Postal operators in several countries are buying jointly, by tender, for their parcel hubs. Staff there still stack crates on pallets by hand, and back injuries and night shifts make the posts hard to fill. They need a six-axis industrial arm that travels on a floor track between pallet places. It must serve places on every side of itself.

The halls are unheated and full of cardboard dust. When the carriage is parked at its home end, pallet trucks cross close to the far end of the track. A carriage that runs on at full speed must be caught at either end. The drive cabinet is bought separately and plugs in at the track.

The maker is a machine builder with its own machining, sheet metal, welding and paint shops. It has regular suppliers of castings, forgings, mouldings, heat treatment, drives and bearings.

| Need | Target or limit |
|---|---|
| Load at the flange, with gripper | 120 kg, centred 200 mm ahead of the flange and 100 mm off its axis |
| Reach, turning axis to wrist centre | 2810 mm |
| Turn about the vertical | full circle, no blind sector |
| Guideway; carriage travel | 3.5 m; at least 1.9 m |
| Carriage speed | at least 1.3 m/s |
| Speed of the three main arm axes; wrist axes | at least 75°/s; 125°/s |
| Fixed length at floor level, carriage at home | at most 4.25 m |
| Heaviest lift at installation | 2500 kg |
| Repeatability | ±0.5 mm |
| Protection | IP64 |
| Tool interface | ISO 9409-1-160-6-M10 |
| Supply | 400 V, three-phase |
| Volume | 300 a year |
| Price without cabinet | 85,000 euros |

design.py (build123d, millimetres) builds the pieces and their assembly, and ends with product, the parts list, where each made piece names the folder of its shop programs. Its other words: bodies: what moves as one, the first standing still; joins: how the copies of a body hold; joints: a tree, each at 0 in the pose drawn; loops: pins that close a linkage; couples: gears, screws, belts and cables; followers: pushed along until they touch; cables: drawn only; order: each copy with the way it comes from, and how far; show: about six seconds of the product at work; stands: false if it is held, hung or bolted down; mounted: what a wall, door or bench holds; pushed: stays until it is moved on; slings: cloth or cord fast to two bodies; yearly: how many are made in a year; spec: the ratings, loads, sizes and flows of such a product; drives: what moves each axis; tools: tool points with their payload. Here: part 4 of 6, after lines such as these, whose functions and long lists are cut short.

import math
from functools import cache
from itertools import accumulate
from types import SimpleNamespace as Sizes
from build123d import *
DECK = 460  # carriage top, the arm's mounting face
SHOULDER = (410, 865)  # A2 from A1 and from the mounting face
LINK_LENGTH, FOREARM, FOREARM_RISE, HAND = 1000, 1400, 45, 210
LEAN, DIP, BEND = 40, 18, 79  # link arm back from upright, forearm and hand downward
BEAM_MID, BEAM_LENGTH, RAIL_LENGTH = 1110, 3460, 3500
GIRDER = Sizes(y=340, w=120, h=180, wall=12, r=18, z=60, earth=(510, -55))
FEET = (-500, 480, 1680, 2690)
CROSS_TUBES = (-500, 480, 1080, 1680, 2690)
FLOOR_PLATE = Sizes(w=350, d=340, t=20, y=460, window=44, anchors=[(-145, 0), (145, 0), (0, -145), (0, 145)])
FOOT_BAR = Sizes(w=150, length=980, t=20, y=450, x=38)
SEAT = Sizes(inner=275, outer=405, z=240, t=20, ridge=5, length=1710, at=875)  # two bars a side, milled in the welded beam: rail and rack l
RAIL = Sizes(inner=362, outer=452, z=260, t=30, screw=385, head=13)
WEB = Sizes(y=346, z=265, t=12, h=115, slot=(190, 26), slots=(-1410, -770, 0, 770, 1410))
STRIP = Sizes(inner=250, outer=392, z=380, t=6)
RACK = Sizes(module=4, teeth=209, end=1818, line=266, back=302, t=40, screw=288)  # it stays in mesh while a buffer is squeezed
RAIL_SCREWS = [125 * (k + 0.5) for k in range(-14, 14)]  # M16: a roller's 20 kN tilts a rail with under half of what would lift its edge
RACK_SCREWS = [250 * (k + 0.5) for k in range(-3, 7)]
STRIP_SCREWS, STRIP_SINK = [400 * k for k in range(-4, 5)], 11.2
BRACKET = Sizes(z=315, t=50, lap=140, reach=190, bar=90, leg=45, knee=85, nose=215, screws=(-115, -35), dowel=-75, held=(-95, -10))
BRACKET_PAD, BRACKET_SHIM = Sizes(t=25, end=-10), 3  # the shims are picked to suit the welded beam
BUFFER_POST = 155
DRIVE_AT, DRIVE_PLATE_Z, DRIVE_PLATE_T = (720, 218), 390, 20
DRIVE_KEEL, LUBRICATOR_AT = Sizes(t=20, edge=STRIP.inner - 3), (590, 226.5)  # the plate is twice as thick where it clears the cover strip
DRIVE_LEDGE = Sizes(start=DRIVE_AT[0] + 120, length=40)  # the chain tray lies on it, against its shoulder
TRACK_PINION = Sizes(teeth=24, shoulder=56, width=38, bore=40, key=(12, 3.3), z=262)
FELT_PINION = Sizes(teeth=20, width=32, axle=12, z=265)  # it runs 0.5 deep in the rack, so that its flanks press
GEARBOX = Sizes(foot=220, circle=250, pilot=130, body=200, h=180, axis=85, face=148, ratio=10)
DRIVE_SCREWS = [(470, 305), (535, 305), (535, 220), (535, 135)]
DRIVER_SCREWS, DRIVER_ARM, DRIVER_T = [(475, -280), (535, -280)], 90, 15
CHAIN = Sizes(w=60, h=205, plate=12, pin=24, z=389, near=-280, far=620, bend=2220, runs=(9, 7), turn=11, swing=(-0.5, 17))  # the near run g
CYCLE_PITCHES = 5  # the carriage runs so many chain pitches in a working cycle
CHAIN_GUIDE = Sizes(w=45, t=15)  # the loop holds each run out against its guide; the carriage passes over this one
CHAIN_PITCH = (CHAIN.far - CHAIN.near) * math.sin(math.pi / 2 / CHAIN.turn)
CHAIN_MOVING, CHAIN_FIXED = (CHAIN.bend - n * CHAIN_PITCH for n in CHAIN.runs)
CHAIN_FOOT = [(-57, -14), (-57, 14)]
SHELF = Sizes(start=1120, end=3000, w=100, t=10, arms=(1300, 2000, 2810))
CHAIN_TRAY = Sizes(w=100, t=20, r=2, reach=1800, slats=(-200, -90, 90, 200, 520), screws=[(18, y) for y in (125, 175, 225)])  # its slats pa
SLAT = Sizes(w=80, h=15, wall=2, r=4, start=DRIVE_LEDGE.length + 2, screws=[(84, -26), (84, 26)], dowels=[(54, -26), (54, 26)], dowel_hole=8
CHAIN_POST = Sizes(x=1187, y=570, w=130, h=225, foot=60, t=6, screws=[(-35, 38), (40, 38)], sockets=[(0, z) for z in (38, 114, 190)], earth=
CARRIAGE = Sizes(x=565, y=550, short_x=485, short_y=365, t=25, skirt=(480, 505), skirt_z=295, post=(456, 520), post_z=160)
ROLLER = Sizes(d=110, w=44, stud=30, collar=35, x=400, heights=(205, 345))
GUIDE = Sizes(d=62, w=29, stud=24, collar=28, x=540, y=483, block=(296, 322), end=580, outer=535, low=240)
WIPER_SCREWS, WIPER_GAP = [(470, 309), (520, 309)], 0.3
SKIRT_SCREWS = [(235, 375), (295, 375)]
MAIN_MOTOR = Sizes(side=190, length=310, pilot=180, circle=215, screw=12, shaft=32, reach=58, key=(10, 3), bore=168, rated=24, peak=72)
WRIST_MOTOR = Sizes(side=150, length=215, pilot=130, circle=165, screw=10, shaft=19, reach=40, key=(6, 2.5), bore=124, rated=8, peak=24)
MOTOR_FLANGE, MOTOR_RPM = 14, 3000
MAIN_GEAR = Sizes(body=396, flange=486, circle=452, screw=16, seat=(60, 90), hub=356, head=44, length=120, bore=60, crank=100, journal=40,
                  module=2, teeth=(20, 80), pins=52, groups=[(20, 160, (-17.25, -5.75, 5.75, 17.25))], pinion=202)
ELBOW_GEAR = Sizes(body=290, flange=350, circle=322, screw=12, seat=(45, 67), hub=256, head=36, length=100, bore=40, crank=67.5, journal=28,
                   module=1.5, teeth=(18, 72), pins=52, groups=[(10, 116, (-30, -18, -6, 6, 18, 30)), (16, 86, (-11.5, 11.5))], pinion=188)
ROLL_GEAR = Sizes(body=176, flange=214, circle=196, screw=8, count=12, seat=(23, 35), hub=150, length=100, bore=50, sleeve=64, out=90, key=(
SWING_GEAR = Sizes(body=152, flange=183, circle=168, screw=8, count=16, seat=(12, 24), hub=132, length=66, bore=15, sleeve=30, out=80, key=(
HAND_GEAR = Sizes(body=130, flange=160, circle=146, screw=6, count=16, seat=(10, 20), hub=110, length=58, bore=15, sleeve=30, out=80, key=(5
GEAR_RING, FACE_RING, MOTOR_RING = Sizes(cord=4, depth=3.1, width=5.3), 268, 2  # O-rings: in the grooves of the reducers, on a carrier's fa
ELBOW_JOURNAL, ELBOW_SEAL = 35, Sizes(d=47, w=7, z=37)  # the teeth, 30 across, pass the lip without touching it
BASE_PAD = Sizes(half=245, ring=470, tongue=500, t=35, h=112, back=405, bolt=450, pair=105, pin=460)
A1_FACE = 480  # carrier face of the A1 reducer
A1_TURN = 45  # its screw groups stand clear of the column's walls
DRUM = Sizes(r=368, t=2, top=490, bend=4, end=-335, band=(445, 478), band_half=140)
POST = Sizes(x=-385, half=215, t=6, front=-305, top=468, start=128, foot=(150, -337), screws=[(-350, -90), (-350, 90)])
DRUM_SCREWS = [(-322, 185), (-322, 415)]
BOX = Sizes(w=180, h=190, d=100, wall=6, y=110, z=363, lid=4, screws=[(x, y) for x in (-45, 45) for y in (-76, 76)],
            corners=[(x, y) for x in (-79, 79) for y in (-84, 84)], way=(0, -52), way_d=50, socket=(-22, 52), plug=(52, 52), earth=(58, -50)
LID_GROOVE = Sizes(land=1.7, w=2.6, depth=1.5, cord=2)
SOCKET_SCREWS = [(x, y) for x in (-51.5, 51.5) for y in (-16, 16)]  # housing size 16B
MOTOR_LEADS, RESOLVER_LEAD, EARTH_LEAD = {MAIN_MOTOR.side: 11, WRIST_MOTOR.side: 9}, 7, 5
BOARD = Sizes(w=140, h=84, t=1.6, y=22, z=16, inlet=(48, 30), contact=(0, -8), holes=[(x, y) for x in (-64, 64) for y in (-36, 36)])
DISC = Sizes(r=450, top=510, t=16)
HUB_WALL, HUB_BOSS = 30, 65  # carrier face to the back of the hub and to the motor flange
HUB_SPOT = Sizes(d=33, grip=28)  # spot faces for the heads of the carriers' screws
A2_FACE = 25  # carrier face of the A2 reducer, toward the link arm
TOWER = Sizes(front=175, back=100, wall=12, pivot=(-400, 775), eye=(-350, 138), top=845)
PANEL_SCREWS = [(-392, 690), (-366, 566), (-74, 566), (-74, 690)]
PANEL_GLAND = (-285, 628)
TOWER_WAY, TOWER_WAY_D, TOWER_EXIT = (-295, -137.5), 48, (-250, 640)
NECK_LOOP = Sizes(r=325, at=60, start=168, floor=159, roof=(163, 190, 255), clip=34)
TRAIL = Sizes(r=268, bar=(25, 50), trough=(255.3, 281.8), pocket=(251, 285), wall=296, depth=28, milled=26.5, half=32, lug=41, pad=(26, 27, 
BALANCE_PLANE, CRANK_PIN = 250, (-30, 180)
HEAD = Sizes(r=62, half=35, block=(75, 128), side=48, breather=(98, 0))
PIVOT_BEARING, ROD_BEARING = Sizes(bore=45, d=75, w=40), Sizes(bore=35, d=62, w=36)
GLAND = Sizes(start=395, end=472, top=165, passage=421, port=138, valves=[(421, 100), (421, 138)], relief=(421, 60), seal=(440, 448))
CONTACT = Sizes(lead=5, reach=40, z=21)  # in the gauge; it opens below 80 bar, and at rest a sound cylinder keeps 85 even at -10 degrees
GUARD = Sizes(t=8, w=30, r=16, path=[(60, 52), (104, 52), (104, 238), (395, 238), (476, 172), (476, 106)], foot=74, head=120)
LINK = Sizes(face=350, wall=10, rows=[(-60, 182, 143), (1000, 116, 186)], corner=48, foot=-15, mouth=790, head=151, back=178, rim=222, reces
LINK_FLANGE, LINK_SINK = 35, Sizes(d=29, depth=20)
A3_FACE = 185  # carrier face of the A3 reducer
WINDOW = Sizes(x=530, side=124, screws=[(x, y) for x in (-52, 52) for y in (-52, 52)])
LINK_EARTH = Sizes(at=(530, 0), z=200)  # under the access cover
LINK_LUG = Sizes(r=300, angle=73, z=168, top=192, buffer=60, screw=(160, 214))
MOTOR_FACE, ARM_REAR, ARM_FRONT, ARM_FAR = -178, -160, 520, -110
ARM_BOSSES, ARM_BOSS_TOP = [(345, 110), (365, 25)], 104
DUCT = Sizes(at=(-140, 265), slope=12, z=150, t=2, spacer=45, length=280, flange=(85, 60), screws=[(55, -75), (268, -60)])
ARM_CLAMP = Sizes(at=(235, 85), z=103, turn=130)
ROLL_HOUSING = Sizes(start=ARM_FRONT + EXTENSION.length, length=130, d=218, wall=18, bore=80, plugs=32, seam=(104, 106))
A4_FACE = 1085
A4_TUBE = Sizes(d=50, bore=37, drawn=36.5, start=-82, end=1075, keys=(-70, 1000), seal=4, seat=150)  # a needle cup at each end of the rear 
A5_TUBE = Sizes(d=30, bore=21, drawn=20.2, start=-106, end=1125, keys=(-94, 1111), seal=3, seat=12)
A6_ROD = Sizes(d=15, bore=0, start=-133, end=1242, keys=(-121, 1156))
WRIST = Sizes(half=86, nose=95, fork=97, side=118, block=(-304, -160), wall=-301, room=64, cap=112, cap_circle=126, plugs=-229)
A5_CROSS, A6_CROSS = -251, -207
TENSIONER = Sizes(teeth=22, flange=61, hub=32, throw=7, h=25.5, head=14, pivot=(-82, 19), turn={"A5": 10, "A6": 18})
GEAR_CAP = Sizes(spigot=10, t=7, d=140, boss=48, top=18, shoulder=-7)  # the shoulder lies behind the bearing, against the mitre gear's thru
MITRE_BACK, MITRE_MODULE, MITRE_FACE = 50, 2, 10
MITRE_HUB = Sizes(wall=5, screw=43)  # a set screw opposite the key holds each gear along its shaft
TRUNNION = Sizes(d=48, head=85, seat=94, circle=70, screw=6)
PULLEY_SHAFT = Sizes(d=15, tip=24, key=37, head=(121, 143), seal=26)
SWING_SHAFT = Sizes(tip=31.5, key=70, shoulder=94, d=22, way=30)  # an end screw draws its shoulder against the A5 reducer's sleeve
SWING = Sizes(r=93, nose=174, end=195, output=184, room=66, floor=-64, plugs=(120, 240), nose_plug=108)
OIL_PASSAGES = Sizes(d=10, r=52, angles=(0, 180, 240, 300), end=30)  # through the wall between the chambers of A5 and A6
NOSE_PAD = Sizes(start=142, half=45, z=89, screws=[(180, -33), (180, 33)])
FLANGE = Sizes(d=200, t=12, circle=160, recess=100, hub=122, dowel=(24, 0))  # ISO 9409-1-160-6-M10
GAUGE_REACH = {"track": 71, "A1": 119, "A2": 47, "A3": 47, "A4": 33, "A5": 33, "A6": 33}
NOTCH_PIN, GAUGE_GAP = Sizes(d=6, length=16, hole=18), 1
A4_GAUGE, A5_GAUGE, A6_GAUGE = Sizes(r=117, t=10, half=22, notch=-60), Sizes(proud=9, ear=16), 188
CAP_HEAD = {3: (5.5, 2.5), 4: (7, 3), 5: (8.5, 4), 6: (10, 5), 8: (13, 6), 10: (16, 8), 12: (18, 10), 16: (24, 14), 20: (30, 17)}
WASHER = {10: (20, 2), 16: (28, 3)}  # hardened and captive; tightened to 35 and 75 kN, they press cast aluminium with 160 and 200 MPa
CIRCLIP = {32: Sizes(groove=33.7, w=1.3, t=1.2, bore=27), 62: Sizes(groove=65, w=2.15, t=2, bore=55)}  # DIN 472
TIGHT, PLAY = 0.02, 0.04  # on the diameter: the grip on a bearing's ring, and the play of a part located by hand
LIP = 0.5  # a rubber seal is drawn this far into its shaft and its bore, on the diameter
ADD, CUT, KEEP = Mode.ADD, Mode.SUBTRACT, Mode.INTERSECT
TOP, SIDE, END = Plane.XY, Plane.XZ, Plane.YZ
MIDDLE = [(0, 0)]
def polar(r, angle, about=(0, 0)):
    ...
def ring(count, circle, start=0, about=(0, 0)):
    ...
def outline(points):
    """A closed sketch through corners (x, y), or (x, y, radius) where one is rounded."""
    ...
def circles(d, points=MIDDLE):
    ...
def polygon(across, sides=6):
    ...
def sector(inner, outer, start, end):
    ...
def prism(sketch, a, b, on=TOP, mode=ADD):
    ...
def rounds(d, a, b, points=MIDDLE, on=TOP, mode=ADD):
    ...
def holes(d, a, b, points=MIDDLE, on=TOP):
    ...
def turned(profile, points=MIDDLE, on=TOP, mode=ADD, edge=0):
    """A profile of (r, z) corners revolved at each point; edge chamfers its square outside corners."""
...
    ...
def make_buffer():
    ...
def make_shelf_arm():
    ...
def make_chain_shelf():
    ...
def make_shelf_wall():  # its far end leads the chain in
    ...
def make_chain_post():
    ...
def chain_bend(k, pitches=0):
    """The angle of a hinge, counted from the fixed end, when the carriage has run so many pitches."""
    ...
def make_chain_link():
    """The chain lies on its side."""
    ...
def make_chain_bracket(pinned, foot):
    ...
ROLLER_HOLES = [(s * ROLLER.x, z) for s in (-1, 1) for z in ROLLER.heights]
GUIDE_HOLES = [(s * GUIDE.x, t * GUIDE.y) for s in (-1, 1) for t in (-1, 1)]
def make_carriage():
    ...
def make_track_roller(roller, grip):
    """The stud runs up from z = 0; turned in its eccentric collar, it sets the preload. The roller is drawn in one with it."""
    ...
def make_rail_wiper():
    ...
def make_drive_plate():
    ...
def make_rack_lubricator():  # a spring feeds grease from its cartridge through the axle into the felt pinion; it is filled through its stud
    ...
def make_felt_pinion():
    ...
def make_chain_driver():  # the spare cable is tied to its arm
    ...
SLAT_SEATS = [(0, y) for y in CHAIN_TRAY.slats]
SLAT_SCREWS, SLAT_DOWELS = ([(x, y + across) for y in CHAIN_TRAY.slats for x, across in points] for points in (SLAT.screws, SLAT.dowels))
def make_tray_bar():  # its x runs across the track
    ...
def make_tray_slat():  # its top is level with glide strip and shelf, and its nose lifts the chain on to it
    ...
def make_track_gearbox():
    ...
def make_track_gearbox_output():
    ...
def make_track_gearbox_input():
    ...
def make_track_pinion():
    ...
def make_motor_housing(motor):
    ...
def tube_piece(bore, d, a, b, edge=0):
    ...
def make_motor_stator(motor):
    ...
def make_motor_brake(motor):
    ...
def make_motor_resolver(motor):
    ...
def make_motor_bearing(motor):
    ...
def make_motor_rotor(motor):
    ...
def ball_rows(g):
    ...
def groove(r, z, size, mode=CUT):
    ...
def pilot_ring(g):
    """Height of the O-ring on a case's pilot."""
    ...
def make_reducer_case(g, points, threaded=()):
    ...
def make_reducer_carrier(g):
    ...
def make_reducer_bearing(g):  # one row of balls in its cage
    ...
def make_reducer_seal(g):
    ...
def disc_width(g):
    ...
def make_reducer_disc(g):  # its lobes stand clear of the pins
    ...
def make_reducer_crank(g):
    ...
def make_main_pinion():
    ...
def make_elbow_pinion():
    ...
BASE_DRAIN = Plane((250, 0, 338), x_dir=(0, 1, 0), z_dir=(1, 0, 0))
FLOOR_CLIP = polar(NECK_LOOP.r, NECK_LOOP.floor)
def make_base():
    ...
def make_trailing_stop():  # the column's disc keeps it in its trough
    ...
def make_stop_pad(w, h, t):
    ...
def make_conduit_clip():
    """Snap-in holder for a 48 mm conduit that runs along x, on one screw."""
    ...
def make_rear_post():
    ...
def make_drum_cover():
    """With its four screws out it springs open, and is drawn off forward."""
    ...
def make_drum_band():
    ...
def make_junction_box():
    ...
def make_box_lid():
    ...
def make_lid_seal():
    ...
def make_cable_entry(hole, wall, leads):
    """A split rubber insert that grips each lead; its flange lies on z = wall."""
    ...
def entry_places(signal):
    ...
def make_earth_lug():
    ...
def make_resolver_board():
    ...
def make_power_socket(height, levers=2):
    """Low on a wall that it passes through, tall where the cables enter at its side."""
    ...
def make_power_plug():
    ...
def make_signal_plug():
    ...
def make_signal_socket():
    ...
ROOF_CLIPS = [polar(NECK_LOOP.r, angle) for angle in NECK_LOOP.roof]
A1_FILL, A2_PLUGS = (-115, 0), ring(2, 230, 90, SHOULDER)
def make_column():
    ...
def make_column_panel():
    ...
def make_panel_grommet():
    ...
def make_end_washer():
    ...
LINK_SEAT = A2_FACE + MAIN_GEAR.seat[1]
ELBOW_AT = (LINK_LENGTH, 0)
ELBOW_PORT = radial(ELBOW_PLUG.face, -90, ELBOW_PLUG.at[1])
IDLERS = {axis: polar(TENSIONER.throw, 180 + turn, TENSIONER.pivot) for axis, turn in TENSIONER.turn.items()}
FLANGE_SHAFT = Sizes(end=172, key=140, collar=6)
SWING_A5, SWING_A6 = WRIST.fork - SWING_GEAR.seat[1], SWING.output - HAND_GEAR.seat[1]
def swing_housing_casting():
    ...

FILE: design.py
def make_swing_housing():
    t, g = TRUNNION, HAND_GEAR
    with BuildPart() as part:
        add(swing_housing_casting())
        gauge_port("A5", A5_GAUGE.ear)
        gauge_port("A6", 15)
        tapped(6, NOSE_PAD.z, NOSE_PAD.z - 9, NOSE_PAD.screws)
        for face in OIL_PORTS["swing housing"]:
            oil_port(10, face, SWING.r - SWING.room + 1)
        holes(OIL_PASSAGES.d, OIL_PASSAGES.end, t.seat, SWING_PASSAGES, END)
        tapped(8, SWING_A5, SWING_A5 - 15, case_holes(SWING_GEAR))
        tapped(6, SWING_A6, SWING_A6 - 12, case_holes(g), END)
        tapped(6, -t.seat, 14 - t.seat, ring(6, t.circle, 30))
        tapped(6, t.seat, t.seat - 14, ring(6, t.circle, 30), END)
    return part.part


def make_tool_flange():
    f, top, pilot = FLANGE, HAND - SWING.output, HAND_GEAR.hub / 2
    with BuildPart() as part:
        turned([(0, 0), (pilot, 0), (pilot, -3), (f.hub / 2, -3), (f.hub / 2, top - f.t), (f.d / 2, top - f.t), (f.d / 2, top), (f.recess / 2, top), (f.recess / 2, top - 6), (0, top - 6)], edge=0.8)
        sunk(10, top - 6, 9, 0, output_holes(HAND_GEAR))
        holes(10, top - f.t, top, ring(6, f.circle, 30))
        holes(10, top - f.t, top, [(f.circle / 2, 0)])  # 10 H7 locating hole
        holes(8, 0, 10, [f.dowel])  # the dowel is pressed in on the bench, with the tool face on the anvil
        notch_hole("A6")
    return part.part


# ================================================================ standard parts
@cache
def make_cap_screw(m, length):
    head, key = CAP_HEAD[m]
    with BuildPart() as part:
        turned([(0, -length), (m / 2 - 0.5, -length), (m / 2, 0.5 - length), (m / 2, 0), (head / 2, 0), (head / 2, 0.9 * m), (head / 2 - 0.1 * m, m), (0, m)])
        prism(polygon(key), 0.45 * m, m, mode=CUT)
    return part.part


def make_washer_screw(m, length):
    """A cap screw with a captive washer, which lies on z = 0."""
    d, t = WASHER[m]
    with BuildPart() as part:
        add(Pos(0, 0, t) * make_cap_screw(m, length))
        rounds(d, 0, t)
    return part.part


def make_countersunk_screw(length):
    with BuildPart() as part:
        turned([(0, -length), (2.5, -length), (2.5, -3.1), (5.6, 0), (0, 0)])
        prism(polygon(3), -2, 0, mode=CUT)
    return part.part


def make_set_screw():
    with BuildPart() as part:
        turned([(0, -MITRE_HUB.wall), (2.5, -MITRE_HUB.wall), (2.5, 0), (0, 0)], edge=0.5)
        prism(polygon(2.5), -2, 0, mode=CUT)
    return part.part


def make_hexagon_bolt(m, length):
    with BuildPart() as part:
        prism(polygon(1.5 * m), 0, 0.625 * m)
        turned([(0, -length), (m / 2 - 0.6, -length), (m / 2, 0.6 - length), (m / 2, 0), (m, 0), (m, 0.5 * m), (0.75 * m, 0.625 * m), (0, 0.625 * m)], mode=KEEP)
        turned([(0, -length), (m / 2 - 0.6, -length), (m / 2, 0.6 - length), (m / 2, 0), (0, 0)])
    return part.part


def make_nut(m, across, height):
    with BuildPart() as part:
        prism(polygon(across), 0, height)
        turned([(m / 2, 0), (across / 2, 0), (0.6 * across, 2.5), (0.6 * across, height - 2.5), (across / 2, height), (m / 2, height)], mode=KEEP)
    return part.part


def make_threaded_rod(m, length):
    with BuildPart() as part:
        turned([(0, 0), (m / 2, 0), (m / 2, -length), (0, -length)], edge=0.8)
    return part.part


def make_washer(bore, d, t):
    return tube_piece(bore, d, 0, t)


def make_dowel(d, length):
    with BuildPart() as part:
        turned([(0, 0), (d / 2, 0), (d / 2, length), (0, length)], edge=d / 10)
    return part.part


def make_pull_dowel(d, length):
    """Its threaded end lies on z = 0."""
    with BuildPart() as part:
        add(Pos(0, 0, -length) * make_dowel(d, length))
        tapped(8, 0, -12)
    return part.part


def make_screw_plug(m):
    with BuildPart() as part:
        turned([(0, -12), (m / 2, -12), (m / 2, 0), (m / 2 + 2.5, 0), (m / 2 + 2.5, 2), (0, 2)])
        prism(polygon(m + 1), 2, 9)
    return part.part


def make_taper_plug(m):  # its taper is left off
    with BuildPart() as part:
        turned([(0, -10), (m / 2, -10), (m / 2, 0), (0, 0)], edge=0.5)
        prism(polygon(m / 2), -5, 0, mode=CUT)
    return part.part


def make_circlip(d):
    clip = CIRCLIP[d]
    with BuildPart() as part:
        prism(sector(clip.bore / 2, clip.groove / 2, 20, 340), 0, clip.t)
    return part.part


def make_snap_ring(clip):
    with BuildPart() as part:
        revolve(SIDE * circles(clip.wire, [((clip.groove + clip.wire) / 2, 0)]), Axis.Z, 350)
    return part.part


def make_spacer():
    with BuildPart() as part:
        prism(polygon(10), 0, DUCT.spacer)
        rounds(6, -9, 0)
        holes(6, DUCT.spacer - 14, DUCT.spacer)
    return part.part


def make_zeroing_cartridge(reach):
    """Its sprung pin is drawn at rest, in one with the sleeve."""
    with BuildPart() as part:
        turned([(0, -reach), (1.5, 1.5 - reach), (1.5, 3 - reach), (4, 3 - reach), (4, -10), (5, -10), (5, 0), (7, 0), (7, 9, 2), (0, 9)])
        prism(polygon(14), 0, 4)
    return part.part


def make_notch_pin():
    r = (NOTCH_PIN.d + TIGHT) / 2
    with BuildPart() as part:
        turned([(0, -NOTCH_PIN.length), (r - 0.6, -NOTCH_PIN.length), (r, 0.6 - NOTCH_PIN.length), (r, 0), (0, 0)])
        prism(outline([(-2, 0), (0, -2), (2, 0)]), -r, r, SIDE, CUT)
    return part.part


def make_eye_bolt():
    with BuildPart() as part:
        turned([(0, -27), (8, -27), (8, 0), (17.5, 0), (17.5, 6), (10, 14), (0, 14)])
        with Locations(Pos(0, 0, 33) * Rot(90, 0, 0)):
            Torus(24.5, 7)
    return part.part


def make_key(d):
    """Stands on z = 0, its length along y."""
    w, h, length = key_size(d)
    with BuildPart() as part:
        prism(key_outline(w, length), 0, h)
    return part.part


def make_bearing_ring(bore, d, w, outer):
    mid, ball = (bore + d) / 4, min((d - bore) / 7, w / 3.2)
    with BuildPart() as part:
        a, b = (mid + 0.6 * ball, d / 2) if outer else (bore / 2, mid - 0.6 * ball)
        turned([(a, 0), (b, 0), (b, w), (a, w)], edge=0.3)
        groove(mid, w / 2, ball + 0.03 * outer, CUT if outer else ADD)
    return part.part


def make_lip_seal(bore, d, w):  # a shaft seal's steel shell, which holds it in its seat, is drawn in one with the rubber
    r, out = (bore - LIP) / 2, (d + LIP) / 2
    with BuildPart() as part:
        turned([(r, 0), (out, 0), (out, w), (out - 1.5, w), (out - 1.5, w / 2), (r + 1.5, w / 2), (r + 1.5, w - 1), (r, w - 1)])
    return part.part


def make_end_cap(d, w):
    with BuildPart() as part:
        turned([(0, 0), ((d + LIP) / 2, 0), ((d + LIP) / 2, -w), (d / 2 - 2, -w), (d / 2 - 2, -2), (0, -2)])
    return part.part


def make_o_ring(bore, cord):
    with BuildPart() as part:
        groove((bore + cord) / 2, 0, cord / 2, ADD)
    return part.part


# ================================================================ where things stand
def frame(origin, z, x):
    return Plane(origin, x_dir=x, z_dir=z).location


HERE, FLIP, HALF_TURN = Pos(0, 0, 0), Rot(180, 0, 0), Rot(0, 0, 180)
X, Y, Z = Vector(1, 0, 0), Vector(0, 1, 0), Vector(0, 0, 1)
BEAM = Pos(BEAM_MID, 0, 0)
SIDES = (BEAM, BEAM * HALF_TURN)
FOOTINGS = [Pos(x, 0, 0) * Rot(0, 0, 180 * (x > BEAM_MID)) for x in FEET]
BEAM_ENDS = [side * Pos(BEAM_LENGTH / 2, 0, BRACKET.z) for side in SIDES]
LEG_FACES = [end * frame((0, way * LEG_INNER, BRACKET.t / 2), -Y * way, X) for end in BEAM_ENDS for way in (1, -1)]
BASE = Pos(0, 0, DECK)
BASE_SIDE = BASE * SIDE.location
LINK_ARM = BASE_SIDE * Pos(*SHOULDER) * Rot(0, 0, 90 + LEAN)
ARM = LINK_ARM * Pos(*ELBOW_AT) * Rot(0, 0, -90 - LEAN - DIP)
ARM_END = ARM * END.location
FORE = ARM_END * Pos(*WRIST_LINE[0])  # z along the forearm
WRIST_BODY = ARM * Pos(FOREARM, FOREARM_RISE)
SWING_BODY = WRIST_BODY * Rot(0, 0, -BEND)
NOSE = SWING_BODY * END.location  # z along A6
BALANCE = BASE_SIDE * Pos(*TOWER.pivot, BALANCE_PLANE) * Rot(0, 0, math.degrees(math.atan2(PIN_AT[1] - TOWER.pivot[1], PIN_AT[0] - TOWER.pivot[0])))
BARREL = BALANCE * END.location  # z along the cylinder
DUCT_COVER = ARM * Pos(*DUCT.at, DUCT.z) * Rot(0, 0, -DUCT.slope)
DRIVE = Pos(*DRIVE_AT, DRIVE_PLATE_Z + DRIVE_PLATE_T)
PINION_TRAVEL, FELT_TRAVEL = (math.pi * RACK.module * pinion.teeth / 360 for pinion in (TRACK_PINION, FELT_PINION))  # mm a degree
FELT_AT = Pos(*LUBRICATOR_AT, FELT_PINION.z) * Rot(0, 0, (LUBRICATOR_AT[0] - DRIVE_AT[0]) / FELT_TRAVEL)
BOXES = [BASE * frame((POST.x, way * BOX.y, BOX.z), -X, Y * way) for way in (-1, 1)]
BOX_SOCKETS = [box * END.location * Pos(*BOX.socket, BOX.w / 2) for box in BOXES]
POST_FACE = Pos(CHAIN_POST.x, CHAIN_POST.y, CHAIN.z)
POST_SOCKETS = [POST_FACE * frame((x, CHAIN_POST.t, z), Y, X) for x, z in CHAIN_POST.sockets]
EARTHS = [("post earth", "track", POST_FACE * frame((CHAIN_POST.earth[0], CHAIN_POST.t, CHAIN_POST.earth[1]), Y, X)),
          ("box earth", "carriage", BOXES[1] * Pos(*BOX.earth, BOX.boss) * Rot(0, 0, 90)), ("link earth", "link arm", LINK_ARM * Pos(*LINK_EARTH.at, LINK_EARTH.z) * HALF_TURN)]
GUARD_SEATS = [BALANCE * frame((GUARD.foot, HEAD.side + GUARD.t, 0), Y, X), BARREL * Pos(GUARD.head, 0, GLAND.end + GUARD.t)]
SADDLE = ARM * Pos(*ARM_CLAMP.at, ARM_CLAMP.z) * Rot(0, 0, ARM_CLAMP.turn)
CHAIN_ENDS = [Pos(CHAIN_FIXED, CHAIN.far, CHAIN.z), Pos(CHAIN_MOVING, CHAIN.near, CHAIN.z)]
TRAY_SEAT = Pos(DRIVE_LEDGE.start, 0, CHAIN.z)
CHAIN_BENDS = [chain_bend(k) for k in range(sum(CHAIN.runs) + CHAIN.turn)]
CHAIN_WORKED = [k for k, bend in enumerate(CHAIN_BENDS) if chain_bend(k, CYCLE_PITCHES) != bend]  # the hinges that a working cycle moves
CHAIN_LINKS = list(accumulate(CHAIN_BENDS[1:], lambda link, bend: link * Pos(CHAIN_PITCH, 0) * Rot(0, 0, -bend), initial=CHAIN_ENDS[0]))

# Each main axis: its reducer, the bodies and frames of case and carrier, and the motor's frame.
MAIN_AXES = {
    "A1": Sizes(gear=MAIN_GEAR, case="carriage", carrier="column", holds="column", case_at=BASE * Pos(0, 0, A1_FACE), at=BASE * Pos(0, 0, A1_FACE) * Rot(0, 0, A1_TURN), motor=Pos(0, 0, HUB_BOSS)),
    "A2": Sizes(gear=MAIN_GEAR, case="link arm", carrier="column", holds="column", case_at=LINK_ARM * Pos(0, 0, A2_FACE) * FLIP, at=BASE_SIDE * Pos(*SHOULDER, A2_FACE) * FLIP, motor=Pos(0, 0, HUB_BOSS)),
    "A3": Sizes(gear=ELBOW_GEAR, case="arm", carrier="link arm", holds="arm", case_at=ARM * Pos(0, 0, A3_FACE), at=LINK_ARM * Pos(*ELBOW_AT, A3_FACE), motor=Pos(0, 0, ARM_FAR - A3_FACE) * FLIP),
}
# Each motor: its size, the body that holds it, the body that its rotor belongs to, and the frames of housing and rotor.
TRACK_MOTOR = DRIVE * frame((0, -GEARBOX.face, GEARBOX.axis), -Y, X)
MOTORS = {
    "track": (MAIN_MOTOR, "carriage", "track rotor", TRACK_MOTOR, TRACK_MOTOR),
    "A1": (MAIN_MOTOR, "column", "A1 rotor", BASE * Pos(0, 0, A1_FACE + HUB_BOSS) * Rot(0, 0, 90), MAIN_AXES["A1"].at * MAIN_AXES["A1"].motor),
    "A2": (MAIN_MOTOR, "column", "A2 rotor", MAIN_AXES["A2"].at * MAIN_AXES["A2"].motor * HALF_TURN, MAIN_AXES["A2"].at * MAIN_AXES["A2"].motor),
    "A3": (MAIN_MOTOR, "arm", "A3 rotor", ARM * frame((0, 0, ARM_FAR), -Z, Y), MAIN_AXES["A3"].at * MAIN_AXES["A3"].motor),
    **{axis: (WRIST_MOTOR, "arm", rotor, *[ARM * frame((MOTOR_FACE, y, 0), -X, -Z)] * 2) for axis, rotor, (y, _) in zip(("A4", "A5", "A6"), ("A4 rotor", "A5 rotor", "A6 shaft"), WRIST_MOTORS)},
}
# Each wrist reducer: its frame, the bodies of case, output and input, and its size.
HAND_GEARS = {"A5": (SWING_BODY * Pos(0, 0, WRIST.fork), "swing", "wrist", "A5 input", SWING_GEAR), "A6": (NOSE * Pos(0, 0, SWING.output), "swing", "flange", "A6 input", HAND_GEAR)}
ROLL_AT = FORE * Pos(0, 0, A4_FACE)
ROLL_BODY, GAUGE_TAB = FORE * Pos(0, 0, ROLL_HOUSING.start), ROLL_AT * Pos(0, 0, -ROLL_GEAR.seat[0])
CAP_FACE = FORE * Pos(0, 0, FOREARM + WRIST.block[1])

SLEEVE_END = WRIST_BODY * Pos(0, 0, WRIST.fork - SWING_GEAR.length) * FLIP
A2_RING, A3_RING = LINK_ARM * Pos(0, 0, A2_FACE + MAIN_GEAR.seat[0]), ARM * Pos(0, 0, A3_FACE - ELBOW_GEAR.seat[0])  # the faces that the cases' screws bear on
CLIPS = {"floor clip": ("carriage", [BASE * Pos(*FLOOR_CLIP, BASE_PAD.h) * Rot(0, 0, NECK_LOOP.floor + 90)]),
         "roof clip": ("column", [BASE * Pos(*p, DISC.top - DISC.t) * Rot(0, 0, angle + 90) * FLIP for p, angle in zip(ROOF_CLIPS, NECK_LOOP.roof)])}
# Each axis's cartridge and its notch: the body and the frame of the piece that carries it.
ZEROING = {"track": (("carriage", HERE), ("track", BEAM * Pos(0, 0, STRIP.z))), "A1": (("column", BASE), ("carriage", BASE)), "A2": (("column", BASE), ("link arm", LINK_ARM)),
           "A3": (("link arm", LINK_ARM), ("arm", A3_RING)), "A4": (("arm", GAUGE_TAB), ("wrist", WRIST_BODY)), "A5": (("swing", SWING_BODY), ("wrist", WRIST_BODY)), "A6": (("swing", SWING_BODY), ("flange", HAND_GEARS["A6"][0]))}
A5_SHAFT, A6_SHAFT = FORE * Rot(0, 0, 90), FORE * Rot(0, 0, -90)
# Short wrist shafts, z from the mitre gears' apex outward; one gear of a pair is turned by half a tooth.
CARTRIDGES = {"A5 cross": ("wrist", WRIST_BODY * frame((A5_CROSS, 0, 0), Z, -X), 6), "A6 cross": ("wrist", WRIST_BODY * frame((A6_CROSS, 0, 0), -Z, -X), 9),
              "A6 idler": ("swing", SWING_BODY * frame((0, 0, 0), -Z, X), 0), "A6 input": ("swing", NOSE, -81)}
SPINDLES = {name: place * Rot(0, 0, turn) for name, (_, place, turn) in CARTRIDGES.items()} | {"A5 input": WRIST_BODY}
MITRES = {"A5 shaft": (WRIST_BODY * frame((A5_CROSS, 0, 0), -X, Z), A5_TUBE.d), "A6 shaft": (WRIST_BODY * frame((A6_CROSS, 0, 0), -X, -Z), A6_ROD.d), **{name: (SPINDLES[name], PULLEY_SHAFT.d) for name in CARTRIDGES}}
KEYS = [("A4 rear key", "A4 shaft", FORE, 50, A4_TUBE.keys[0]), ("A4 front key", "A4 shaft", FORE, 50, A4_TUBE.keys[1]),
        ("A5 rear key", "A5 shaft", A5_SHAFT, 30, A5_TUBE.keys[0]), ("A5 front key", "A5 shaft", A5_SHAFT, 30, A5_TUBE.keys[1]),
        ("A6 rear key", "A6 shaft", A6_SHAFT, 15, A6_ROD.keys[0]), ("A6 front key", "A6 shaft", A6_SHAFT, 15, A6_ROD.keys[1]),
        *[(f"{name} key", name, place, 15, (PULLEY_SHAFT if name in CARTRIDGES else SWING_SHAFT).key) for name, place in SPINDLES.items()], ("A6 reducer key", "A6 input", SPINDLES["A6 input"], 15, FLANGE_SHAFT.key)]

COPIES = []  # name, step of the assembly, body and place of every copy


def at(step, body, places, points=MIDDLE, z=0, then=HERE):
    """Sites: the points of a frame, or of each of several."""
    return [(step, body, place * Pos(x, y, z) * then) for place in ([places] if isinstance(places, Location) else places) for x, y in points]


def fit(name, shape, *sites):
    for step, body, place in (site for group in sites for site in group):
        COPIES.append(Sizes(name=f"{name}-{sum(c.piece == name for c in COPIES) + 1}", piece=name, step=step, body=body, place=place))
        yield place * shape


def screws(m, length, *sites):
    return fit(f"Cap screw M{m}x{length}", make_cap_screw(m, length), *sites)


def washer_screws(m, length, *sites):
    return fit(f"Washer screw M{m}x{length}", make_washer_screw(m, length), *sites)


def gauges(reach):
    return [(f"{axis} gauge", body, place * GAUGES[axis].location) for axis, ((body, place), _) in ZEROING.items() if GAUGE_REACH[axis] == reach]


def facing_round(place, r, angle, z, way):
    """A face on a radius that looks round the axis: anticlockwise, or clockwise for a negative way."""
    return place * Rot(0, 0, angle) * frame((r, 0, z), Y * way, X)


def in_motors(motor, heights=(0,), rotor=False):
    return [(f"{axis} motor", m[2 if rotor else 1], m[4 if rotor else 3] * Pos(0, 0, z)) for axis, m in MOTORS.items() if m[0] is motor for z in heights]


def motor_screws(motor):
    return [site for axis, m in MOTORS.items() if m[0] is motor for site in at(f"{axis} motor screws", m[1], m[3], motor_holes(motor), MOTOR_FLANGE)]


def in_cases(g, heights=(0,)):
    return [(f"{axis} reducer", a.case, a.case_at * Pos(0, 0, z)) for axis, a in MAIN_AXES.items() if a.gear is g for z in heights]


def case_rings(g):
    return [(f"{step[:2]} case ring", body, place) for step, body, place in in_cases(g, [pilot_ring(g)])]


def in_carriers(g, offsets=((0, 0, 0),)):
    return [(f"{axis} reducer", a.carrier, a.at * Pos(*offset)) for axis, a in MAIN_AXES.items() if a.gear is g for offset in offsets]


def discs(g):
    return in_carriers(g, [(2 * way, 0, -g.head - k * disc_width(g)) for k, way in ((1, 1), (2, -1))])


def cranks(g):
    """Each spur gear is turned so that a gap faces the pinion's nearest tooth."""
    small, large = g.teeth
    return [(f"{axis} reducer", f"{axis} crank {k + 1}", a.at * Pos(*polar(g.crank, angle)) * Rot(0, 0, angle + 180 + (angle % (360 / small) * small + 180) / large))
            for axis, a in MAIN_AXES.items() if a.gear is g for k, angle in enumerate((60, 180, 300))]


def in_hand_gear(axis, role):
    g = HAND_GEARS[axis]
    return [(f"{axis} reducer", g[role], SPINDLES[g[3]] * Pos(0, 0, (WRIST.fork, SWING.output)[axis == "A6"]) if role == 3 else (WRIST_BODY * Pos(0, 0, WRIST.fork) if g[role] == "wrist" else g[0]))]


def keys(*diameters):
    return [(step, body, place * frame((d / 2 - 3, 0, z), X, Y)) for step, body, place, d, z in KEYS if d in diameters]


def mitres(*names):
    return [(f"{name} gear", name, MITRES[name][0]) for name in names]


def small_bearings(outer):
    """Two in each cartridge, and one in the gear cap."""
    return [(f"{name} {end} bearing", holder if outer else name, place * Pos(0, 0, z) * turn) for name, (holder, place, _) in CARTRIDGES.items()
            for end, z, turn in (("inner", MITRE_BACK + 9, FLIP), ("outer", WRIST.side - 9, HERE))] + at("cap bearing", "wrist" if outer else "A6 shaft", CAP_FACE, z=GEAR_CAP.shoulder)


ROLLER_SEATS = [Pos(x, way * CARRIAGE.post[0], z) * Rot(-90 * way, 0, 0) for way in (-1, 1) for x, z in ROLLER_HOLES]
WIPERS = [Rot(0, 0, turn) * Pos(way * (GUIDE.end + 3), 0, 0) for turn in (0, 180) for way in (-1, 1)]
COVERS = [WRIST_BODY * turn * Pos(0, 0, WRIST.side) for turn in (HERE, FLIP)]
TENSIONERS = {axis: cover * Pos(IDLERS[axis]) * Rot(0, 0, turn) for cover, (axis, turn) in zip(COVERS, TENSIONER.turn.items())}
POST_GRIP, GUIDE_GRIP = CARRIAGE.post[1] - CARRIAGE.post[0], GUIDE.block[1] - GUIDE.block[0]
BAR_TOP = GIRDER.z
LINK_TOP = LINK_SEAT + LINK_FLANGE
mirrored = lambda points: [(x, -y) for x, y in points]

if __name__ == "__main__":
    assembly = Compound(children=[
        # beam
        *fit("Floor plate", make_floor_plate(), at("floor plates", "track", FOOTINGS, [(0, -FLOOR_PLATE.y), (0, FLOOR_PLATE.y)])),  # Floor plate
        *fit("Foot pad", make_foot_pad(), at("foot pads", "track", FOOTINGS, [(0, -FOOT_BAR.y), (0, FOOT_BAR.y)], FLOOR_PLATE.t)),  # Foot pad
        *fit("Foot bar", make_foot_bar(), at("foot bars", "track", FOOTINGS, z=BAR_TOP - FOOT_BAR.t)),  # Foot bar
        *fit("Foot bolt", make_hexagon_bolt(20, 50), at("foot bolts", "track", FOOTINGS, [(FOOT_BAR.x, -FOOT_BAR.y), (FOOT_BAR.x, FOOT_BAR.y)], BAR_TOP + 3)),  # Foot bolt
        *fit("Foot washer", make_washer(21, 37, 3), at("foot washers", "track", FOOTINGS, [(FOOT_BAR.x, -FOOT_BAR.y), (FOOT_BAR.x, FOOT_BAR.y)], BAR_TOP)),  # Foot washer
        *fit("Jack screw", make_hexagon_bolt(20, 50), at("jack screws", "track", FOOTINGS, [(-FOOT_BAR.x, -FOOT_BAR.y), (-FOOT_BAR.x, FOOT_BAR.y)], BAR_TOP + 30)),  # Jack screw
        *fit("Jack nut", make_nut(20, 30, 18), at("jack nuts", "track", FOOTINGS, [(-FOOT_BAR.x, -FOOT_BAR.y), (-FOOT_BAR.x, FOOT_BAR.y)], BAR_TOP)),  # Jack nut
        *fit("Girder", make_girder(), at("girders", "track", SIDES, [(0, GIRDER.y)], GIRDER.z + GIRDER.h / 2)),  # Girder
        *fit("Cross tube", make_cross_tube(), at("cross tubes", "track", HERE, [(x, 0) for x in CROSS_TUBES], 140, Rot(0, 0, 90))),  # Cross tube
        *fit("Trough floor", make_trough_floor(), at("trough floor", "track", BEAM, z=140 + GIRDER.w / 2)),  # Trough floor
        *fit("Rail seat", make_rail_seat(), at("rail seats", "track", SIDES, [(-SEAT.at, 0), (SEAT.at, 0)], SEAT.z)),  # Rail seat
        *fit("Trough wall", make_trough_wall(), at("trough walls", "track", SIDES, [(0, WEB.y)], WEB.z)),  # Trough wall
        *fit("Shelf arm", make_shelf_arm(), at("shelf arms", "track", HERE, [(x, 0) for x in SHELF.arms])),  # Shelf arm
        *fit("Chain shelf", make_chain_shelf(), at("chain shelf", "track", HERE, [(0, CHAIN.far)], CHAIN.z)),  # Chain shelf
        *fit("Shelf wall", make_shelf_wall(), at("shelf wall", "track", HERE, [(0, CHAIN.far)], CHAIN.z)),  # Shelf wall
        *fit("Bracket pad", make_bracket_pad(), at("bracket pads", "track", BEAM_ENDS, [(0, way * (PAD_FACE + BRACKET_PAD.t / 2)) for way in (1, -1)])),  # Bracket pad
        *fit("Rail", make_rail(), at("rails", "track", SIDES, z=RAIL.z)),  # Rail
        *screws(16, 30, at("rail screws", "track", SIDES, [(x, RAIL.screw) for x in RAIL_SCREWS], RAIL.z + RAIL.head)),  # Cap screw M16x30
        *fit("Rack", make_rack(), at("rack", "track", BEAM, z=RAIL.z)),  # Rack
        *screws(10, 45, at("rack screws", "track", BEAM, [(x, RACK.screw) for x in RACK_SCREWS], RAIL.z + 29)),  # Cap screw M10x45
        *fit("Cover strip", make_cover_strip(), at("cover strips", "track", SIDES, z=STRIP.z)),  # Cover strip
        *fit("Strip screw", make_countersunk_screw(16), at("strip screws", "track", BEAM, [(x, way * WEB.y) for way in (1, -1) for x in STRIP_SCREWS if way > 0 or x not in GUIDE_SCREWS], STRIP.z + STRIP.t)),  # Strip screw
        *fit("Chain guide", make_chain_guide(), at("chain guide", "track", BEAM, z=STRIP.z + STRIP.t)),  # Chain guide
        *fit("Guide screw", make_countersunk_screw(30), at("guide screws", "track", BEAM, [(x, -WEB.y) for x in GUIDE_SCREWS], STRIP.z + STRIP.t + CHAIN_GUIDE.t)),  # Guide screw
        *fit("Glide strip", make_glide_strip(), at("glide strip", "track", HERE, z=STRIP.z + STRIP.t)),  # Glide strip
        *fit("Buffer bracket", make_buffer_bracket(), at("buffer brackets", "track", BEAM_ENDS, then=HERE)),  # Buffer bracket
        *fit("Bracket shim", make_bracket_shim(), at("bracket shims", "track", BEAM_ENDS, [(0, way * (LEG_OUTER + BRACKET_SHIM / 2)) for way in (1, -1)])),  # Bracket shim
        *fit("Bracket dowel", make_pull_dowel(16 + TIGHT, 70), at("bracket dowels", "track", LEG_FACES, [(BRACKET.dowel, 0)])),  # Bracket dowel
        *screws(16, 70, at("bracket screws", "track", LEG_FACES, [(x, 0) for x in BRACKET.screws])),  # Cap screw M16x70
        *fit("Buffer post", make_buffer_post(), at("buffer post", "track", BEAM_ENDS[0] * frame((BRACKET.reach - BRACKET.bar, 0, BRACKET.t / 2), -X, Y))),  # Buffer post
        *fit("Track buffer", make_buffer(), at("track buffers", "track", [end * frame((BRACKET.reach - BRACKET.bar - post, 0, BRACKET.t / 2), -X, Y) for end, post in zip(BEAM_ENDS, (BUFFER_POST, 0))])),  # Track buffer
        *fit("Chain post", make_chain_post(), at("chain post", "track", POST_FACE)),  # Chain post
        *fit("Fixed chain bracket", make_chain_bracket(True, 0), at("fixed bracket", "track", CHAIN_ENDS[0])),  # Fixed chain bracket
        *fit("Chain link", make_chain_link(), [("chain", f"chain {k + 1}", link) for k, link in enumerate(CHAIN_LINKS)]),  # Chain link
        *fit("Moving chain bracket", make_chain_bracket(False, DRIVE_PLATE_Z + DRIVE_PLATE_T - CHAIN.z), at("moving bracket", "carriage", CHAIN_ENDS[1])),  # Moving chain bracket
        *screws(8, 16, at("post screws", "track", POST_FACE, CHAIN_POST.screws, CHAIN_POST.t), at("chain screws", "track", CHAIN_ENDS[0], CHAIN_FOOT, 6)),  # Cap screw M8x16
        # carriage
        *fit("Carriage", make_carriage(), at("carriage", "carriage", HERE)),  # Carriage
        *fit("Track roller", make_track_roller(ROLLER, POST_GRIP), at("track rollers", "carriage", ROLLER_SEATS)),  # Track roller
        *fit("Roller washer", make_washer(31, 56, 4), at("roller washers", "carriage", ROLLER_SEATS, z=POST_GRIP)),  # Roller washer
        *fit("Roller nut", make_nut(30, 46, 24), at("roller nuts", "carriage", ROLLER_SEATS, z=POST_GRIP + 4)),  # Roller nut
        *fit("Guide roller", make_track_roller(GUIDE, GUIDE_GRIP), at("guide rollers", "carriage", HERE, GUIDE_HOLES, GUIDE.block[0])),  # Guide roller
        *fit("Guide nut", make_nut(24, 36, 21.5), at("guide nuts", "carriage", HERE, GUIDE_HOLES, GUIDE.block[1] + 5)),  # Guide nut
        *fit("Rail wiper", make_rail_wiper(), at("wipers", "carriage", WIPERS)),  # Rail wiper
        *screws(6, 16, at("wiper screws", "carriage", [Rot(0, 0, turn) * Pos(0, s * y, z) * END.location for turn in (0, 180) for s in (-1, 1) for y, z in WIPER_SCREWS], z=GUIDE.end + 6)),  # Cap screw M6x16
        *fit("Blanking screw M10", make_hexagon_bolt(10, 12), at("skirt screws", "carriage", SIDE.location, SKIRT_SCREWS, CARRIAGE.skirt[1]), at("arm boss screws", "arm", ARM, ARM_BOSSES, ARM_BOSS_TOP),
             at("lug screw", "link arm", LINK_ARM, [LINK_LUG.screw], LINK_LUG.top)),  # Blanking screw M10
        *fit("Drive plate", make_drive_plate(), at("drive plate", "carriage", HERE, z=DRIVE_PLATE_Z)),  # Drive plate
        *fit("Rack lubricator", make_rack_lubricator(), at("lubricator", "carriage", HERE, [LUBRICATOR_AT], DRIVE_PLATE_Z - DRIVE_KEEL.t)),  # Rack lubricator
        *fit("Felt pinion", make_felt_pinion(), at("lubricator", "felt pinion", FELT_AT)),  # Felt pinion
        *fit("Chain driver", make_chain_driver(), at("chain driver", "carriage", HERE, z=DRIVE_PLATE_Z + DRIVE_PLATE_T - DRIVER_T)),  # Chain driver
        *fit("Tray bar", make_tray_bar(), at("tray bar", "carriage", TRAY_SEAT, then=Rot(0, 0, 90))),  # Tray bar
        *fit("Slat dowel", make_dowel(8 + TIGHT, 20), at("slat dowels", "carriage", TRAY_SEAT, SLAT_DOWELS, -5)),  # Slat dowel
        *fit("Tray slat", make_tray_slat(), at("tray slats", "carriage", TRAY_SEAT, SLAT_SEATS)),  # Tray slat
        *screws(10, 20, at("slat screws", "carriage", TRAY_SEAT, SLAT_SCREWS, -SLAT.wall, FLIP)),  # Cap screw M10x20
        *screws(10, 35, at("tray screws", "carriage", TRAY_SEAT, CHAIN_TRAY.screws, CHAIN_TRAY.t)),  # Cap screw M10x35
        *screws(16, 50, at("drive screws", "carriage", HERE, DRIVE_SCREWS, DECK - 18), at("chain driver screws", "carriage", HERE, DRIVER_SCREWS, DECK - 18)),  # Cap screw M16x50
        *screws(8, 20, at("driver screws", "carriage", Pos(CHAIN_MOVING, CHAIN.near, DRIVE_PLATE_Z + DRIVE_PLATE_T), CHAIN_FOOT, 6)),  # Cap screw M8x20
        *fit("Track gearbox", make_track_gearbox(), at("gearbox", "carriage", DRIVE)),  # Track gearbox
        *fit("Track gearbox output", make_track_gearbox_output(), at("gearbox", "track pinion", DRIVE)),  # Track gearbox output
        *fit("Track gearbox input", make_track_gearbox_input(), at("gearbox", "track rotor", TRACK_MOTOR)),  # Track gearbox input
        *fit("Track pinion", make_track_pinion(), at("track pinion", "track pinion", HERE, [DRIVE_AT], TRACK_PINION.z)),  # Track pinion
        *fit("End washer", make_end_washer(), at("pinion washer", "track pinion", HERE, [DRIVE_AT], TRACK_PINION.z, FLIP), at("pivot washer", "column", BALANCE, z=PIVOT_BEARING.w / 2)),  # End washer
        *screws(12, 25, at("pinion screw", "track pinion", HERE, [DRIVE_AT], TRACK_PINION.z - 5, FLIP), at("pivot screw", "column", BALANCE, z=PIVOT_BEARING.w / 2 + 5)),  # Cap screw M12x25
        *screws(12, 35, at("gearbox screws", "carriage", DRIVE, ring(4, GEARBOX.circle, 45), 15)),  # Cap screw M12x35
        # motors
        *fit("Main motor", make_motor_housing(MAIN_MOTOR), in_motors(MAIN_MOTOR)),  # Main motor
        *fit("Main motor stator", make_motor_stator(MAIN_MOTOR), in_motors(MAIN_MOTOR)),  # Main motor stator
        *fit("Main motor brake", make_motor_brake(MAIN_MOTOR), in_motors(MAIN_MOTOR)),  # Main motor brake
        *fit("Main motor resolver", make_motor_resolver(MAIN_MOTOR), in_motors(MAIN_MOTOR)),  # Main motor resolver
        *fit("Main motor bearing", make_motor_bearing(MAIN_MOTOR), in_motors(MAIN_MOTOR, (4, MAIN_MOTOR.length - 22))),  # Main motor bearing
        *fit("Main motor rotor", make_motor_rotor(MAIN_MOTOR), in_motors(MAIN_MOTOR, rotor=True)),  # Main motor rotor
        *screws(12, 30, motor_screws(MAIN_MOTOR)),  # Cap screw M12x30
        *fit("Wrist motor", make_motor_housing(WRIST_MOTOR), in_motors(WRIST_MOTOR)),  # Wrist motor
        *fit("Wrist motor stator", make_motor_stator(WRIST_MOTOR), in_motors(WRIST_MOTOR)),  # Wrist motor stator
        *fit("Wrist motor brake", make_motor_brake(WRIST_MOTOR), in_motors(WRIST_MOTOR)),  # Wrist motor brake
        *fit("Wrist motor resolver", make_motor_resolver(WRIST_MOTOR), in_motors(WRIST_MOTOR)),  # Wrist motor resolver
        *fit("Wrist motor bearing", make_motor_bearing(WRIST_MOTOR), in_motors(WRIST_MOTOR, (4, WRIST_MOTOR.length - 22))),  # Wrist motor bearing
        *fit("Wrist motor rotor", make_motor_rotor(WRIST_MOTOR), in_motors(WRIST_MOTOR, rotor=True)),  # Wrist motor rotor
        *screws(10, 30, motor_screws(WRIST_MOTOR)),  # Cap screw M10x30
        # main reducers
        *fit("A1 reducer case", make_reducer_case(MAIN_GEAR, CASE_RING), in_cases(MAIN_GEAR)[:1]),  # A1 reducer case
        *fit("A2 reducer case", make_reducer_case(MAIN_GEAR, mirrored(HIDDEN_RING), mirrored(OPEN_RING)), in_cases(MAIN_GEAR)[1:]),  # A2 reducer case
        *fit("Main reducer carrier", make_reducer_carrier(MAIN_GEAR), in_carriers(MAIN_GEAR)),  # Main reducer carrier
        *fit("Main reducer bearing", make_reducer_bearing(MAIN_GEAR), in_cases(MAIN_GEAR, [z for _, z in ball_rows(MAIN_GEAR)])),  # Main reducer bearing
        *fit("Main reducer seal", make_reducer_seal(MAIN_GEAR), in_cases(MAIN_GEAR)),  # Main reducer seal
        *fit("Main reducer disc", make_reducer_disc(MAIN_GEAR), discs(MAIN_GEAR)),  # Main reducer disc
        *fit("Main reducer crank", make_reducer_crank(MAIN_GEAR), cranks(MAIN_GEAR)),  # Main reducer crank
        *fit("Main pinion", make_main_pinion(), *[at(f"{axis} pinion", f"{axis} rotor", MOTORS[axis][4]) for axis in ("A1", "A2")]),  # Main pinion
        *fit("Elbow reducer case", make_reducer_case(ELBOW_GEAR, ELBOW_RING), in_cases(ELBOW_GEAR)),  # Elbow reducer case
        *fit("Elbow reducer carrier", make_reducer_carrier(ELBOW_GEAR), in_carriers(ELBOW_GEAR)),  # Elbow reducer carrier
        *fit("Elbow reducer bearing", make_reducer_bearing(ELBOW_GEAR), in_cases(ELBOW_GEAR, [z for _, z in ball_rows(ELBOW_GEAR)])),  # Elbow reducer bearing
        *fit("Elbow reducer seal", make_reducer_seal(ELBOW_GEAR), in_cases(ELBOW_GEAR)),  # Elbow reducer seal
        *fit("Elbow reducer disc", make_reducer_disc(ELBOW_GEAR), discs(ELBOW_GEAR)),  # Elbow reducer disc
        *fit("Elbow reducer crank", make_reducer_crank(ELBOW_GEAR), cranks(ELBOW_GEAR)),  # Elbow reducer crank
        *fit("Elbow pinion", make_elbow_pinion(), at("A3 pinion", "A3 rotor", MOTORS["A3"][4])),  # Elbow pinion
        *fit("Pinion seal", make_lip_seal(ELBOW_JOURNAL, ELBOW_SEAL.d, ELBOW_SEAL.w), at("pinion seal", "arm", ARM, z=ELBOW_SEAL.z)),  # Pinion seal
        *fit("Main case seal", make_o_ring(MAIN_GEAR.body - 2 * GEAR_RING.depth, GEAR_RING.cord), case_rings(MAIN_GEAR)),  # Main case seal
        *fit("Elbow case seal", make_o_ring(ELBOW_GEAR.body - 2 * GEAR_RING.depth, GEAR_RING.cord), case_rings(ELBOW_GEAR)),  # Elbow case seal
        *fit("Carrier seal", make_o_ring(FACE_RING, GEAR_RING.cord), *[at(f"{axis} face ring", "column", MAIN_AXES[axis].at, z=-GEAR_RING.depth / 2) for axis in ("A1", "A2")]),  # Carrier seal
        *fit("Motor seal", make_o_ring(MAIN_MOTOR.pilot - 2 * MOTOR_RING, MOTOR_RING), *[at(f"{axis} motor ring", "column", MOTORS[axis][3], z=-4.25) for axis in ("A1", "A2")]),  # Motor seal
        *fit("Crank cap", make_end_cap(ELBOW_GEAR.journal, 4), at("A3 caps", "link arm", MAIN_AXES["A3"].at, ring(3, 2 * ELBOW_GEAR.crank, 60), -0.5)),  # Crank cap
        *fit("Bore cap", make_end_cap(ELBOW_GEAR.bore, 7), at("A3 caps", "link arm", MAIN_AXES["A3"].at, z=-0.5)),  # Bore cap
        # base
        *fit("Base", make_base(), at("base", "carriage", BASE)),  # Base
        *fit("Base pin", make_dowel(20 + TIGHT, 120), at("base pins", "carriage", BASE, BASE_PINS, -30)),  # Base pin
        *fit("Base washer", make_washer(25, 50, 5), at("base washers", "carriage", BASE, BASE_BOLTS, BASE_PAD.t), at("guide washers", "carriage", HERE, GUIDE_HOLES, GUIDE.block[1])),  # Base washer
        *fit("Base bolt", make_hexagon_bolt(24, 70), at("base bolts", "carriage", BASE, BASE_BOLTS, BASE_PAD.t + 5)),  # Base bolt

        *screws(16, 55, at("A1 case screws", "carriage", BASE, CASE_RING, A1_FACE - MAIN_GEAR.seat[0]), at("A2 hidden screws", "link arm", A2_RING, [p for p in HIDDEN_RING if p not in A2_STOP_RING], then=FLIP)),  # Cap screw M16x55
        *fit("Oil plug", make_taper_plug(16), at("A1 drain", "carriage", BASE * BASE_DRAIN.location), at("A1 filler", "column", BASE, [A1_FILL], DISC.top),
             at("A2 plugs", "column", BASE_SIDE, A2_PLUGS, A2_FACE - HUB_WALL, FLIP), at("A3 plug", "arm", ARM * ELBOW_PORT.location)),  # Oil plug
        *fit("Trailing stop", make_trailing_stop(), at("trailing stop", "trailing stop", BASE, [(0, -TRAIL.r)], CASE_SEAT - TRAIL.depth)),  # Trailing stop
        *fit("A1 stop pad", make_stop_pad(*TRAIL.pad), at("A1 pads", "carriage", [facing_round(BASE, TRAIL.r, way * TRAIL.half - 90, CASE_SEAT - TRAIL.depth / 2, -way) for way in (-1, 1)])),  # A1 stop pad
        *fit("Conduit clip", make_conduit_clip(), *[at(step, *site) for step, site in CLIPS.items()]),  # Conduit clip
        *fit("Rear post", make_rear_post(), at("rear post", "carriage", BASE)),  # Rear post
        *screws(10, 20, at("rear post screws", "carriage", BASE, POST.screws, BASE_PAD.h + POST.t)),  # Cap screw M10x20
        *fit("Drum cover", make_drum_cover(), at("drum cover", "carriage", BASE)),  # Drum cover
        *fit("Drum band", make_drum_band(), at("drum band", "carriage", BASE)),  # Drum band
        *screws(6, 8, at("drum screws", "carriage", [BASE * Pos(x, way * (POST.half + DRUM.t), z) * Rot(-90 * way, 0, 0) for way in (-1, 1) for x, z in DRUM_SCREWS]),
                *[at(f"{step} screw", body, place, z=1) for step, body, place in EARTHS[:1]], at("nose screws", "swing", SWING_BODY, NOSE_PAD.screws, NOSE_PAD.z)),  # Cap screw M6x8
        *fit("Earth lug", make_earth_lug(), EARTHS),  # Earth lug
        *screws(6, 12, *[at(f"{step} screw", body, place, z=1) for step, body, place in EARTHS[1:]], *[at(f"{step} screws", *site, z=3) for step, site in CLIPS.items()], at("rod end screw", "A6 shaft", FORE, z=A6_ROD.end + 1.6), at("A5 input screw", "A5 input", SLEEVE_END, z=1.6),
                at("box screws", "carriage", BOXES, BOX.screws, BOX.wall), at("panel screws", "column", BASE_SIDE, PANEL_SCREWS, TOWER.front + 3), at("duct screws", "arm", DUCT_COVER, DUCT.screws)),  # Cap screw M6x12
        *fit("Junction box", make_junction_box(), at("boxes", "carriage", BOXES)),  # Junction box
        *fit("Box lid", make_box_lid(), at("lids", "carriage", BOXES, z=BOX.d)),  # Box lid
        *fit("Lid seal", make_lid_seal(), at("lid seals", "carriage", BOXES, z=BOX.d - LID_GROOVE.depth / 2)),  # Lid seal
        *fit("Resolver lead entry", make_cable_entry(BOX.way_d, POST.t + BOX.wall, [((0, 0), CONTACT.lead), *[(p, RESOLVER_LEAD) for p in entry_places(True)]]), at("box entries", "carriage", BOXES[0], [BOX.way], -POST.t)),  # Resolver lead entry
        *fit("Motor lead entry", make_cable_entry(BOX.way_d, POST.t + BOX.wall, [((0, 0), EARTH_LEAD), *zip(entry_places(False), [d for d in MOTOR_LEADS.values() for _ in range(3)])]), at("box entries", "carriage", BOXES[1], [BOX.way], -POST.t)),  # Motor lead entry
        *screws(5, 12, at("lid screws", "carriage", BOXES, BOX.corners, BOX.d + BOX.lid)),  # Cap screw M5x12
        *fit("Resolver board", make_resolver_board(), at("board", "carriage", BOXES[0], [(0, BOARD.y)], BOARD.z)),  # Resolver board
        *screws(3, 8, at("board screws", "carriage", BOXES[0] * Pos(0, BOARD.y), BOARD.holes, BOARD.z + BOARD.t)),  # Cap screw M3x8
        *fit("Power socket", make_power_socket(28), at("box sockets", "carriage", BOX_SOCKETS)),  # Power socket
        *fit("Supply socket", make_power_socket(74, 1), at("track socket", "track", POST_SOCKETS[0])),  # Supply socket
        *fit("Track supply socket", make_power_socket(74, 1), at("track socket", "track", POST_SOCKETS[1])),  # Track supply socket
        *fit("Data socket", make_power_socket(74, 1), at("track socket", "track", POST_SOCKETS[2])),  # Data socket
        *fit("Power plug", make_power_plug(), at("box sockets", "carriage", BOX_SOCKETS[1])),  # Power plug
        *screws(4, 10, at("socket screws", "carriage", BOX_SOCKETS, SOCKET_SCREWS, 4),
                at("track socket screws", "track", POST_SOCKETS, SOCKET_SCREWS, 4), at("access screws", "link arm", LINK_ARM * Pos(WINDOW.x, 0), WINDOW.screws, LINK.face + 5)),  # Cap screw M4x10
        *fit("Signal socket", make_signal_socket(), at("signal sockets", "carriage", [box * END.location for box in BOXES], [BOX.plug], BOX.w / 2)),  # Signal socket
        *fit("Signal plug", make_signal_plug(), at("signal sockets", "carriage", [box * END.location for box in BOXES], [BOX.plug], BOX.w / 2)),  # Signal plug
        # column
        *fit("Column", make_column(), at("column", "column", BASE)),  # Column
        *screws(20, 60, *[at(f"{axis} carrier screws", "column", MAIN_AXES[axis].at, carrier_holes(MAIN_GEAR)[0][1], HUB_SPOT.grip) for axis in ("A1", "A2")]),  # Cap screw M20x60
        *fit("Column panel", make_column_panel(), at("panel", "column", BASE_SIDE, z=TOWER.front)),  # Column panel
        *fit("Panel grommet", make_panel_grommet(), at("grommet", "column", BASE_SIDE, [PANEL_GLAND], TOWER.front + 3)),  # Panel grommet
        *fit("Column lead entry", make_cable_entry(TOWER_WAY_D, DISC.t + 2, [((0, 0), 28)]), at("column entry", "column", BASE, [TOWER_WAY], DISC.top + 2, FLIP)),  # Column lead entry
